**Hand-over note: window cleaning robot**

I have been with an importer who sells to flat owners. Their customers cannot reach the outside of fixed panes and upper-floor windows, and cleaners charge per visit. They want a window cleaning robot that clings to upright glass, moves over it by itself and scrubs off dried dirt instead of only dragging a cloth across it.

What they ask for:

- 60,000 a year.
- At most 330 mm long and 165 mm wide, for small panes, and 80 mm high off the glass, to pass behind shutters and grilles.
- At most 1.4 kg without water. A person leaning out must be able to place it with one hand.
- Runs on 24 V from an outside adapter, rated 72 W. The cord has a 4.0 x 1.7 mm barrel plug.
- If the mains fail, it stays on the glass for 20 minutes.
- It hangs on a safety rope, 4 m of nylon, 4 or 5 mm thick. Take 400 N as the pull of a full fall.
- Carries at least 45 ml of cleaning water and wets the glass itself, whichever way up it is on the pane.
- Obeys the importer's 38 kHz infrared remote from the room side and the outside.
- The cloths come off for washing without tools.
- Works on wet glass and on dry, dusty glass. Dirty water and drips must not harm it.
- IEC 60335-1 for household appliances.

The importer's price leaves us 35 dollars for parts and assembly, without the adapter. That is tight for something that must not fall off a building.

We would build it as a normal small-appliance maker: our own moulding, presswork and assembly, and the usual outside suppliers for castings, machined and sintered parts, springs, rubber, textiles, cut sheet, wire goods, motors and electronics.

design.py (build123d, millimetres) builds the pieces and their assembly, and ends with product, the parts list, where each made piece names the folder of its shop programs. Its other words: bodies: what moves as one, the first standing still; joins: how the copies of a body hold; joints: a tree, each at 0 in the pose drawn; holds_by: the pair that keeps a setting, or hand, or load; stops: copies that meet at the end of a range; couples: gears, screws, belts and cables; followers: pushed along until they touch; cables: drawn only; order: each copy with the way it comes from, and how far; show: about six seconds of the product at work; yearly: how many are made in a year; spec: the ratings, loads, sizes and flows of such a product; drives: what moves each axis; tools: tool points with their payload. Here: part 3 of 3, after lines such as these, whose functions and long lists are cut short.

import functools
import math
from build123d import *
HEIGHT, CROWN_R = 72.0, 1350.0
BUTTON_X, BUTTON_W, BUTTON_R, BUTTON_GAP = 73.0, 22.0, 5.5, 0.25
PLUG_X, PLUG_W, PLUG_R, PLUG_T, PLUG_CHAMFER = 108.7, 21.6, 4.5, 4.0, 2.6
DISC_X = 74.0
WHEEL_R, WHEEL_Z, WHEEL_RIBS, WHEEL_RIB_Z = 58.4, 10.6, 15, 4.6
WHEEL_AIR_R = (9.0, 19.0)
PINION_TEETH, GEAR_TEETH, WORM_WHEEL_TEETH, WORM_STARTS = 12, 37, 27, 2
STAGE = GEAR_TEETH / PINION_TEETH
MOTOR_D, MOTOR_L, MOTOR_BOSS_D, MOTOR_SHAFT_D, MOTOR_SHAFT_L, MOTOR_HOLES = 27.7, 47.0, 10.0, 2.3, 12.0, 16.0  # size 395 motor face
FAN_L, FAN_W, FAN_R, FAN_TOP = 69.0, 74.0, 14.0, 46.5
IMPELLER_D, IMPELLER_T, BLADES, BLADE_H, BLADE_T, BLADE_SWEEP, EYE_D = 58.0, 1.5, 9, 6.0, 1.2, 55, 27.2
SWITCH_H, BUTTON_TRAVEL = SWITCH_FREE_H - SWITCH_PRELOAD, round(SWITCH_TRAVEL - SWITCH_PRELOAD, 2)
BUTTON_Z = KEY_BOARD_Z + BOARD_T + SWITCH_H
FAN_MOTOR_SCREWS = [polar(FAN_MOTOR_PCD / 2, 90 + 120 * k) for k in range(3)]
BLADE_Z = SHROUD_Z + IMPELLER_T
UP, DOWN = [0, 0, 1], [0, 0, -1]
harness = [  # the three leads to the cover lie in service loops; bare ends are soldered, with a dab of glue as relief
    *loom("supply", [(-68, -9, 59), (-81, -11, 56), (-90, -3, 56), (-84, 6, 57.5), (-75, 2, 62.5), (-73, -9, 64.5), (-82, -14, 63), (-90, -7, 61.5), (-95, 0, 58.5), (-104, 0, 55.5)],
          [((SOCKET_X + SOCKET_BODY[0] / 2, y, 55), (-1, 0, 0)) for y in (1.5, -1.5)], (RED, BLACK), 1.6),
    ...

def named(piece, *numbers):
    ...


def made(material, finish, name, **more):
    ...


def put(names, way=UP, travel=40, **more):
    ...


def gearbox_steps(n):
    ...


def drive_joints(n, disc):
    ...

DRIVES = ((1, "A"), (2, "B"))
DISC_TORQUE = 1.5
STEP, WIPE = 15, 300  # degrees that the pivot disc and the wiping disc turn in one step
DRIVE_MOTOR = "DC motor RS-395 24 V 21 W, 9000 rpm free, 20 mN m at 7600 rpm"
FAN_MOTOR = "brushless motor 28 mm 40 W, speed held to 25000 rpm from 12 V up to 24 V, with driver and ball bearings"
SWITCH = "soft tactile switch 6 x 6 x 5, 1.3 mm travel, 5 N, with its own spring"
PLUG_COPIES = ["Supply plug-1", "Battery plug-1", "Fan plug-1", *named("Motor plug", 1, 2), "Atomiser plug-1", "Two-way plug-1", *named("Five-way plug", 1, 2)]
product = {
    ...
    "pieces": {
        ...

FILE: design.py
        **made("fabric", "#0e94b0 fabric", "Pad"), **made("ABS", "#8a8d8e plastic", "Pad ring"), **made("ABS", "#8a8d8e plastic", "Wheel"),
        **made("sintered steel", "blackened steel", "Wheel hub"), **made("felt", "grey felt", "Wheel seal"),
        **made("PA6-GF30", "black plastic", "Gear case"), **made("PA6-GF30", "black plastic", "Gear lid"),
        **made("stainless steel 304", "stainless steel", "Output shaft"), **made("sintered steel", "steel", "Output gear"), **made("sintered steel", "steel", "Idler gear"),
        **made("acetal (POM)", "white plastic", "Worm wheel"), **made("free-cutting steel 11SMnPb30", "steel", "Worm"),
        **made("sintered steel", "steel", "Worm pinion"), **made("galvanised steel DX51D", "zinc steel", "Motor plate"),
        **made("ABS", "#3a3c3e plastic", "Plenum cover"), **made("foam", "black foam", "Plenum gasket"), **made("foam", "black foam", "Fan gasket"),
        **made("ABS", "#3a3c3e plastic", "Fan inlet"), **made("ABS", "#3a3c3e plastic", "Fan housing"), **made("aluminium 5052-H32", "aluminium", "Fan plate"),
        **made("PA6-GF30", "#d9d2bd plastic", "Impeller"), **made("PA6-GF30", "#d9d2bd plastic", "Impeller shroud"), **made("brass C360", "brass", "Impeller hub"),
        **made("ABS", "#b9d4e0 plastic", "Tank"), **made("ABS", "#b9d4e0 plastic", "Tank floor"), **made("silicone", "white rubber", "Atomiser ring"),
        **made("felt", "white felt", "Wick mat"), **made("felt", "white felt", "Wick strip"),
        **made("foam", "black foam", "Neck gasket"), **made("foam", "black foam", "Battery pad"), **made("FR4", "green plastic", "Main board"), **made("FR4", "green plastic", "Button board"),
        "Drive motor": {"bought": DRIVE_MOTOR, "finish": "zinc steel", "material": "steel", "grams": 60,
                        "threads": [{"male": False, "d": 2.5, "pitch": 0.45, "from": [x, 0, 0], "to": [x, 0, -4.5]} for x in (MOTOR_HOLES / 2, -MOTOR_HOLES / 2)]},
        "Drive rotor": {"bought": DRIVE_MOTOR, "finish": "steel", "material": "steel", "grams": 30},
        "Fan motor": {"bought": FAN_MOTOR, "finish": "aluminium", "material": "steel", "grams": 48,
                      "threads": [{"male": False, "d": 2.5, "pitch": 0.45, "from": [x, y, 0], "to": [x, y, 4.5]} for x, y in FAN_MOTOR_SCREWS]},
        "Fan rotor": {"bought": FAN_MOTOR, "finish": "steel", "material": "steel", "grams": 16},
        # All three bearings have rubber seals.
        "Worm bearing inner ring": {"bought": "BEARING 683"}, "Worm bearing outer ring": {"bought": "BEARING 683"},
        "Lower bearing inner ring": {"bought": "BEARING 688"}, "Lower bearing outer ring": {"bought": "BEARING 688"},
        "Upper bearing inner ring": {"bought": "BEARING 686"}, "Upper bearing outer ring": {"bought": "BEARING 686"},
        **{name: {"bought": "hardened dowel pin 3 x 20, ISO 8734 type C1", "finish": "stainless steel", "material": "stainless steel 420", "grams": 1.1} for name in ("Gear pin", "Rope pin")},
        "O-ring": {"bought": "ORING 20x1.5"},
        "Wheel screw": {"bought": "ISO7045 M4x10"}, "Wheel washer": {"bought": "ISO7089 M4"},
        **{name: {"bought": "ISO7045 M2.5x5"} for name in ("Motor screw", "Fan motor screw")},
        **{name: {"bought": "TAPPING 2.9x9.5"} for name in ("Lid screw", "Plenum screw", "Board screw", "Tank screw", "Cover screw", "Shell screw")},
        **{name: {"bought": "TAPPING 2.9x25"} for name in ("Gearbox screw", "Fan screw")},
        **{name: {"bought": "TAPPING 2.2x6.5"} for name in ("Button board screw", "Socket screw")},
        **{name: {"bought": f"JST {kind} side-entry header with its plug", "finish": "#efe9d8 plastic", "material": "PA6", "grams": grams}
           for name, kind, grams in (("Supply plug", "VH 2-way 10 A", 1.4), ("Battery plug", "VH 3-way 10 A", 2), ("Fan plug", "VH 4-way 10 A", 2.6), ("Motor plug", "XH 2-way 3 A", 0.8),
                                     ("Atomiser plug", "PH 3-way 2 A", 0.6), ("Two-way plug", "PH 2-way 2 A", 0.5), ("Five-way plug", "PH 5-way 2 A", 0.8))},
        "Pressure sensor": {"bought": "pressure sensor XGZP6859D, -10 to 0 kPa, 3.3 V", "finish": "black plastic", "material": "PPS", "grams": 0.5},
        "Pressure tube": {"bought": "silicone tube 2.5 x 4.5", "finish": "white rubber", "material": "silicone", "grams": 0.3},
        "Switch": {"bought": SWITCH, "finish": "black plastic", "material": "PA6", "grams": 0.2},
        "Switch plunger": {"bought": SWITCH, "finish": "black plastic", "material": "PA6", "grams": 0.1},
        "Power socket": {"bought": "DC socket 4.0 x 1.7, 24 V 5 A, flanged", "finish": "white plastic", "inside": "black plastic", "material": "PBT", "grams": 2.5},
        "Speaker": {"bought": "speaker 13 mm 8 ohm 0.5 W", "finish": "black plastic", "material": "steel", "grams": 1.5},
        "Underside LED": {"bought": "LED 5", "finish": "blue plastic"},

        "Infrared receiver": {"bought": "infrared receiver 38 kHz in a round holder", "finish": "black plastic", "material": "PC", "grams": 0.8},
        "Battery": {"bought": "lithium polymer battery 4S 14.8 V 600 mAh 10C with protection board and thermistor", "finish": "#2f5fb3 plastic", "material": "lithium polymer", "grams": 65},
        "Atomiser": {"bought": "ultrasonic atomiser disc 16 mm 110 kHz 1.5 W", "finish": "stainless steel", "material": "stainless steel 316", "grams": 0.7},
        "Tank breather": {"bought": "self-adhesive vent membrane 8 mm on a polyester carrier", "finish": "white plastic", "material": "PET", "grams": 0.02},
        "Wick": {"bought": "cotton wick 6 mm", "finish": "white felt", "material": "felt", "grams": 0.2},
    },
    "bodies": {
        "frame": ["Chassis-1"],
        **{f"disc {disc}": [f"{piece}-{n}" for piece in ("Pad", "Pad ring", "Wheel", "Wheel hub", "Wheel washer", "Wheel screw", "Output shaft", "Output gear",
                                                         "Lower bearing inner ring", "Upper bearing inner ring")] for n, disc in DRIVES},
        **{f"idler {disc}": [f"Idler gear-{n}"] for n, disc in DRIVES},
        **{f"worm wheel {disc}": [f"Worm wheel-{n}", f"Worm pinion-{n}"] for n, disc in DRIVES},
        **{f"motor {disc}": [f"Drive rotor-{n}", f"Worm-{n}", f"Worm bearing inner ring-{n}"] for n, disc in DRIVES},
        "fan": ["Fan rotor-1", "Impeller hub-1", "Impeller-1", "Impeller shroud-1"],
        "button": ["Button-1"], "plunger": ["Switch plunger-1"],
    },
    "joins": [
        *[[f"{a}-{n}", f"{b}-{n}", how] for n, _ in DRIVES for a, b, how in (
            ("Lower bearing outer ring", "Gear case", "press"), ("Upper bearing outer ring", "Gear lid", "press"), ("Lower bearing inner ring", "Output shaft", "press"),
            ("Upper bearing inner ring", "Output shaft", "press"), ("Worm", "Drive rotor", "press"), ("Pad ring", "Wheel", "snap"),
            ("Wheel", "Wheel hub", "overmould"), ("Worm wheel", "Worm pinion", "overmould"),
            ("Pad", "Pad ring", "press"),  # it is stretched on, and its elastic hem holds it
            ("Output gear", "Output shaft", "glue"), ("Worm bearing inner ring", "Worm", "glue"),  # retaining compound
            ("Wheel screw", "Output shaft", "glue"))],  # medium thread lock, as on all motor screws: each clamps metal on metal
        *[[f"Motor screw-{k}", f"Drive motor-{(k + 1) // 2}", "glue"] for k in (1, 2, 3, 4)],
        *[[name, "Fan motor-1", "glue"] for name in named("Fan motor screw", 1, 2, 3)],
        *[[f"Gear pin-{k}", f"Gear case-{(k + 1) // 2}", "press"] for k in (1, 2, 3, 4)],  # the lid carries each pin's other end
        *[[name, "Chassis-1", "glue"] for name in ("Wheel seal-1", "Wheel seal-2", "Underside LED-1", "Infrared receiver-1")],
        *[[name, "Main board-1", "solder"] for name in (*PLUG_COPIES, "Pressure sensor-1")],
        ["Five-way plug-3", "Button board-1", "solder"], ["Switch-1", "Button board-1", "solder"],
        ["Battery pad-2", "Battery-1", "glue"], ["Plenum gasket-1", "Plenum cover-1", "glue"], ["Fan gasket-1", "Plenum cover-1", "glue"],
        ["Indicator lens-1", "Top cover-1", "glue"], ["Speaker-1", "Top cover-1", "glue"], ["Rope pin-1", "Chassis-1", "press"],
        ["Impeller hub-1", "Fan rotor-1", "press"], ["Impeller-1", "Impeller hub-1", "overmould"], ["Impeller shroud-1", "Impeller-1", "weld"], ["Tank floor-1", "Tank-1", "weld"],
        ["Neck gasket-1", "Tank-1", "glue"], ["Tank breather-1", "Tank-1", "glue"], ["Battery pad-1", "Battery-1", "glue"],
        ["Tank plug-1", "Tank-1", "press"], ["Atomiser ring-1", "Tank-1", "press"], ["Wick mat-1", "Tank floor-1", "press"],
        ["Pressure tube-1", "Plenum cover-1", "press"], ["Pressure tube-1", "Pressure sensor-1", "press"],
    ],
    "joints": [
        *[joint for n, disc in DRIVES for joint in drive_joints(n, disc)],
        {"name": "fan", "type": "hinge", "on": "frame", "moves": "fan", "at": [0, 0, FAN_TOP], "axis": UP},
        {"name": "switch", "type": "slide", "on": "frame", "moves": "plunger", "at": [BUTTON_X, 0, BUTTON_Z], "axis": DOWN, "range": [0, BUTTON_TRAVEL],
         "holds_by": ["Switch plunger-1", "Switch-1"]},
        {"name": "button", "type": "slide", "on": "frame", "moves": "button", "at": [BUTTON_X, 0, BUTTON_Z], "axis": DOWN, "range": [0, BUTTON_TRAVEL]},
    ],
    "followers": [{"joint": "button", "between": ["Button-1", "Switch plunger-1"], "toward": 1}],
    "stops": [{"joint": "button", "at": 0, "between": ["Button-1", "Top cover-1"]}, {"joint": "switch", "at": BUTTON_TRAVEL, "between": ["Switch plunger-1", "Switch-1"]}],
    "couples": [couple for n, disc in DRIVES for couple in (
        {"follows": f"idler {disc}", "drive": f"disc {disc}", "ratio": -STAGE, "between": [f"Idler gear-{n}", f"Output gear-{n}"]},
        {"follows": f"worm wheel {disc}", "drive": f"idler {disc}", "ratio": -STAGE, "between": [f"Worm pinion-{n}", f"Idler gear-{n}"]},
        {"follows": f"motor {disc}", "drive": f"worm wheel {disc}", "ratio": -WORM_WHEEL_TEETH / WORM_STARTS, "between": [f"Worm-{n}", f"Worm wheel-{n}"]})],
    # Each disc: 20 mN m at 0.87 A (33 at the bridge's limit of 1.38 A) x 128 x 0.6; 70 rpm free, 59 at the rated torque. Greased (friction 0.08),
    # the worm passes 0.73 and slides at 2.6 m/s; spur stages and bearings pass 0.82.
    # Wiping with 34 N on a radius of 61 takes 1.04 N m at friction 0.5 and 1.45 at 0.7, and the felt 0.1. Swinging the body up a pane takes 0.9,
    # less the wiping pad's couple, which helps. At rest both pads grip and no drive bears torque; the bridges brake the motors.
    # Fan: 2.8 kPa at 2.5 l/s is 55% of the impeller's head at 25000 rpm. That takes 6 mN m, 16 W at the shaft and 21 W in; the rest is for leaks.
    # Its driver limits the input to 40 W: 12 mN m at full speed, the rated 15 up to 21000 rpm, the peak while it runs up.
    "drives": [*[{"joint": f"disc {disc}", "by": [f"Drive motor-{n}", f"Drive rotor-{n}"], "rated": DISC_TORQUE, "peak": 2.5, "speed": 420, "brake": False} for n, disc in DRIVES],
               {"joint": "fan", "by": ["Fan motor-1", "Fan rotor-1"], "rated": 0.015, "peak": 0.025, "speed": 150000, "brake": False}],
    "tools": [{"on": "Tank-1", "at": [PLUG_X, -15, 40], "payload_kg": 0.05}],
    # Rails:  24 V 3 A from the adapter: socket 5 A, supply lead and plug 10 A, fuse F1 5 A, diode D1 8 A, to VBUS. At work the robot takes 2.8 A (67 W);
    #         with both discs and the fan at their limits it would take 4.5 A, so the controller reads shunt R1 and trims the bridges to keep the total within 3 A.
    #         14.8 V from the battery (6 A): battery lead and plug 10 A, fuse F2 5 A, switch Q4, diode D2 5 A, to VBUS. In a power cut discs and spray stop:
    #         1.5 A (22.5 W) of 7.8 usable Wh lasts 21 minutes; a leak can raise that to 3.5 A. The robot starts on the adapter. VBUS itself then latches Q4 on
    #         and the fan runs unless told otherwise, so both outlast a reset; at a long press the controller opens the latch through Q6.
    #         Q7 and U6 charge at 0.27 A to 16.8 V, 80% in under 2 hours; Q3 stops them when full, outside 0 to 45 C, and while a motor is over its rating.
    #         5 V 1 A from converter U4 (speaker); 3.3 V 0.2 A from regulator U5 (controller, sensors, lamps).
    # Loads:  motors A and B, 0.87 A rated and 1.38 A peak: bridges U2 and U3 with shunts, motor leads. No brakes or encoders: U7 senses the swing.
    #         fan, 0.9 A at work and 1.65 A peak at 24 V: its own driver on VBUS, fan lead with speed command and tacho.
    #         atomiser, 65 V from peak to peak: Q1 and L2 on VBUS, atomiser lead. Speaker: Q2, speaker lead. Pressure sensor: on the board, with its tube to the plenum.
    #         button, indicator and upper receiver: button board, keys lead; a short press stops both bridges and leaves the fan running.
    #         underside lamp and receiver: underside lead.
    "cables": harness,
    "order": [
        {"put": ["Chassis-1"]}, put("Rope pin-1", [0, 1, 0], 30), put(named("Wheel seal", 1, 2), DOWN), put(["Underside LED-1", "Infrared receiver-1"]),
        {"group": "plenum cover", "steps": [{"put": ["Plenum cover-1"]}, put("Plenum gasket-1", DOWN), put("Fan gasket-1")]},
        put("@plenum cover", travel=60), put(named("Plenum screw", *range(1, 9))),
        {"group": "tank", "steps": [
            {"put": ["Tank floor-1"]}, put("Wick mat-1"), {"group": "tank top", "steps": [{"put": ["Tank-1"]}, put("Wick strip-1", DOWN, 50)]},
            put("@tank top"), put(["Neck gasket-1", "Tank breather-1"]), put("Wick-1", [1, 0, 0]),
            {"group": "atomiser", "steps": [{"put": ["Atomiser-1"]}, put("Atomiser ring-1", [1, 0, 0], 10)]}, put("@atomiser", [1, 0, 0], 15)]},
        put("@tank", travel=60), put(named("Tank screw", 1, 2), DOWN), put(named("O-ring", 1, 2)),
        gearbox_steps(1), put("@gearbox 1", travel=70), gearbox_steps(2), put("@gearbox 2", travel=70), put(named("Gearbox screw", *range(1, 7))),
        put("Fan inlet-1"), put("Fan housing-1"),
        {"group": "fan", "steps": [  # balanced as a unit before it goes in
            {"put": ["Fan plate-1"]}, put(["Fan motor-1", "Fan rotor-1"]), put(named("Fan motor screw", 1, 2, 3), DOWN),
            {"group": "impeller", "steps": [{"put": ["Impeller hub-1"]}, put("Impeller-1"), put("Impeller shroud-1", DOWN)]}, put("@impeller", DOWN)]},
        put("@fan"), put(named("Fan screw", 1, 2, 3, 4)), put("Pressure tube-1"),
        {"group": "main board", "steps": [{"put": ["Main board-1"]}, put(PLUG_COPIES), put("Pressure sensor-1", DOWN)]},
        put("@main board"), put(named("Board screw", 1, 2, 3, 4)),
        {"group": "battery", "steps": [{"put": ["Battery-1"]}, put("Battery pad-1", DOWN), put("Battery pad-2")]}, put("@battery", travel=50),
        {"group": "shell", "steps": [
            {"put": ["Top cover-1"]}, put(["Button-1", "Indicator lens-1", "Speaker-1", "Power socket-1"], DOWN), put(named("Socket screw", 1, 2), DOWN),
            {"group": "button board", "steps": [{"put": ["Button board-1"]}, put(["Switch-1", "Switch plunger-1"]), put("Five-way plug-3")]},
            put("@button board", DOWN), put(named("Button board screw", 1, 2, 3), DOWN), put("Side shell-1", DOWN, 60), put(named("Cover screw", 1, 2), DOWN, 60)]},
        put("@shell", travel=60), put(named("Shell screw", *range(1, 7)), DOWN, 60), put("Tank plug-1"),
        *[step for n, _ in DRIVES for step in ({"group": f"wheel {n}", "steps": [{"put": [f"Wheel hub-{n}"]}, put(f"Wheel-{n}")]}, put(f"@wheel {n}", DOWN))],
        put(named("Wheel washer", 1, 2), DOWN), put(named("Wheel screw", 1, 2), DOWN),
        *[step for n, _ in DRIVES for step in ({"group": f"pad {n}", "steps": [{"put": [f"Pad ring-{n}"]}, put(f"Pad-{n}", DOWN)]}, put(f"@pad {n}", DOWN))],
    ],
    # The button starts the fan; then the discs take turns, one stepping slowly while the other wipes the same way round, so that its drag helps the swing.
    "show": [
        {"move": {"switch": BUTTON_TRAVEL}, "seconds": 0.3}, {"move": {"switch": 0}, "seconds": 0.3}, {"light": True, "move": {"fan": 720}, "seconds": 0.6},
        *[{"move": {"disc A": a, "disc B": b, "fan": 2160 + 1440 * k}, "seconds": 1.2, "steady": True} for k, (a, b) in enumerate((
            (STEP, WIPE), (STEP - WIPE, WIPE - STEP), (2 * STEP - WIPE, 2 * WIPE - STEP), (2 * STEP - 2 * WIPE, 2 * WIPE - 2 * STEP)))],
    ],
    "spec": {
        "size": [295, 148, HEIGHT], "volts": 24, "watts": 72, "run_hours": 0.33,
        "grams": 1170,
        "flows": [{"of": "air", "bar": 0.028, "in": [DISC_X - sum(WHEEL_AIR_R) / 2, 0, WHEEL_Z + 1], "out": [0, FAN_W / 2 - 3, BLADE_Z + BLADE_H / 2], "bore": 3}],
        # 400 N: a fall through the whole 4 m of nylon rope.
        "loads": [{"on": "Rope pin-1", "newtons": 400, "way": [-1, 0, 0]}, *[{"joint": f"disc {disc}", "newton_metres": DISC_TORQUE} for _, disc in DRIVES]],
    },
}
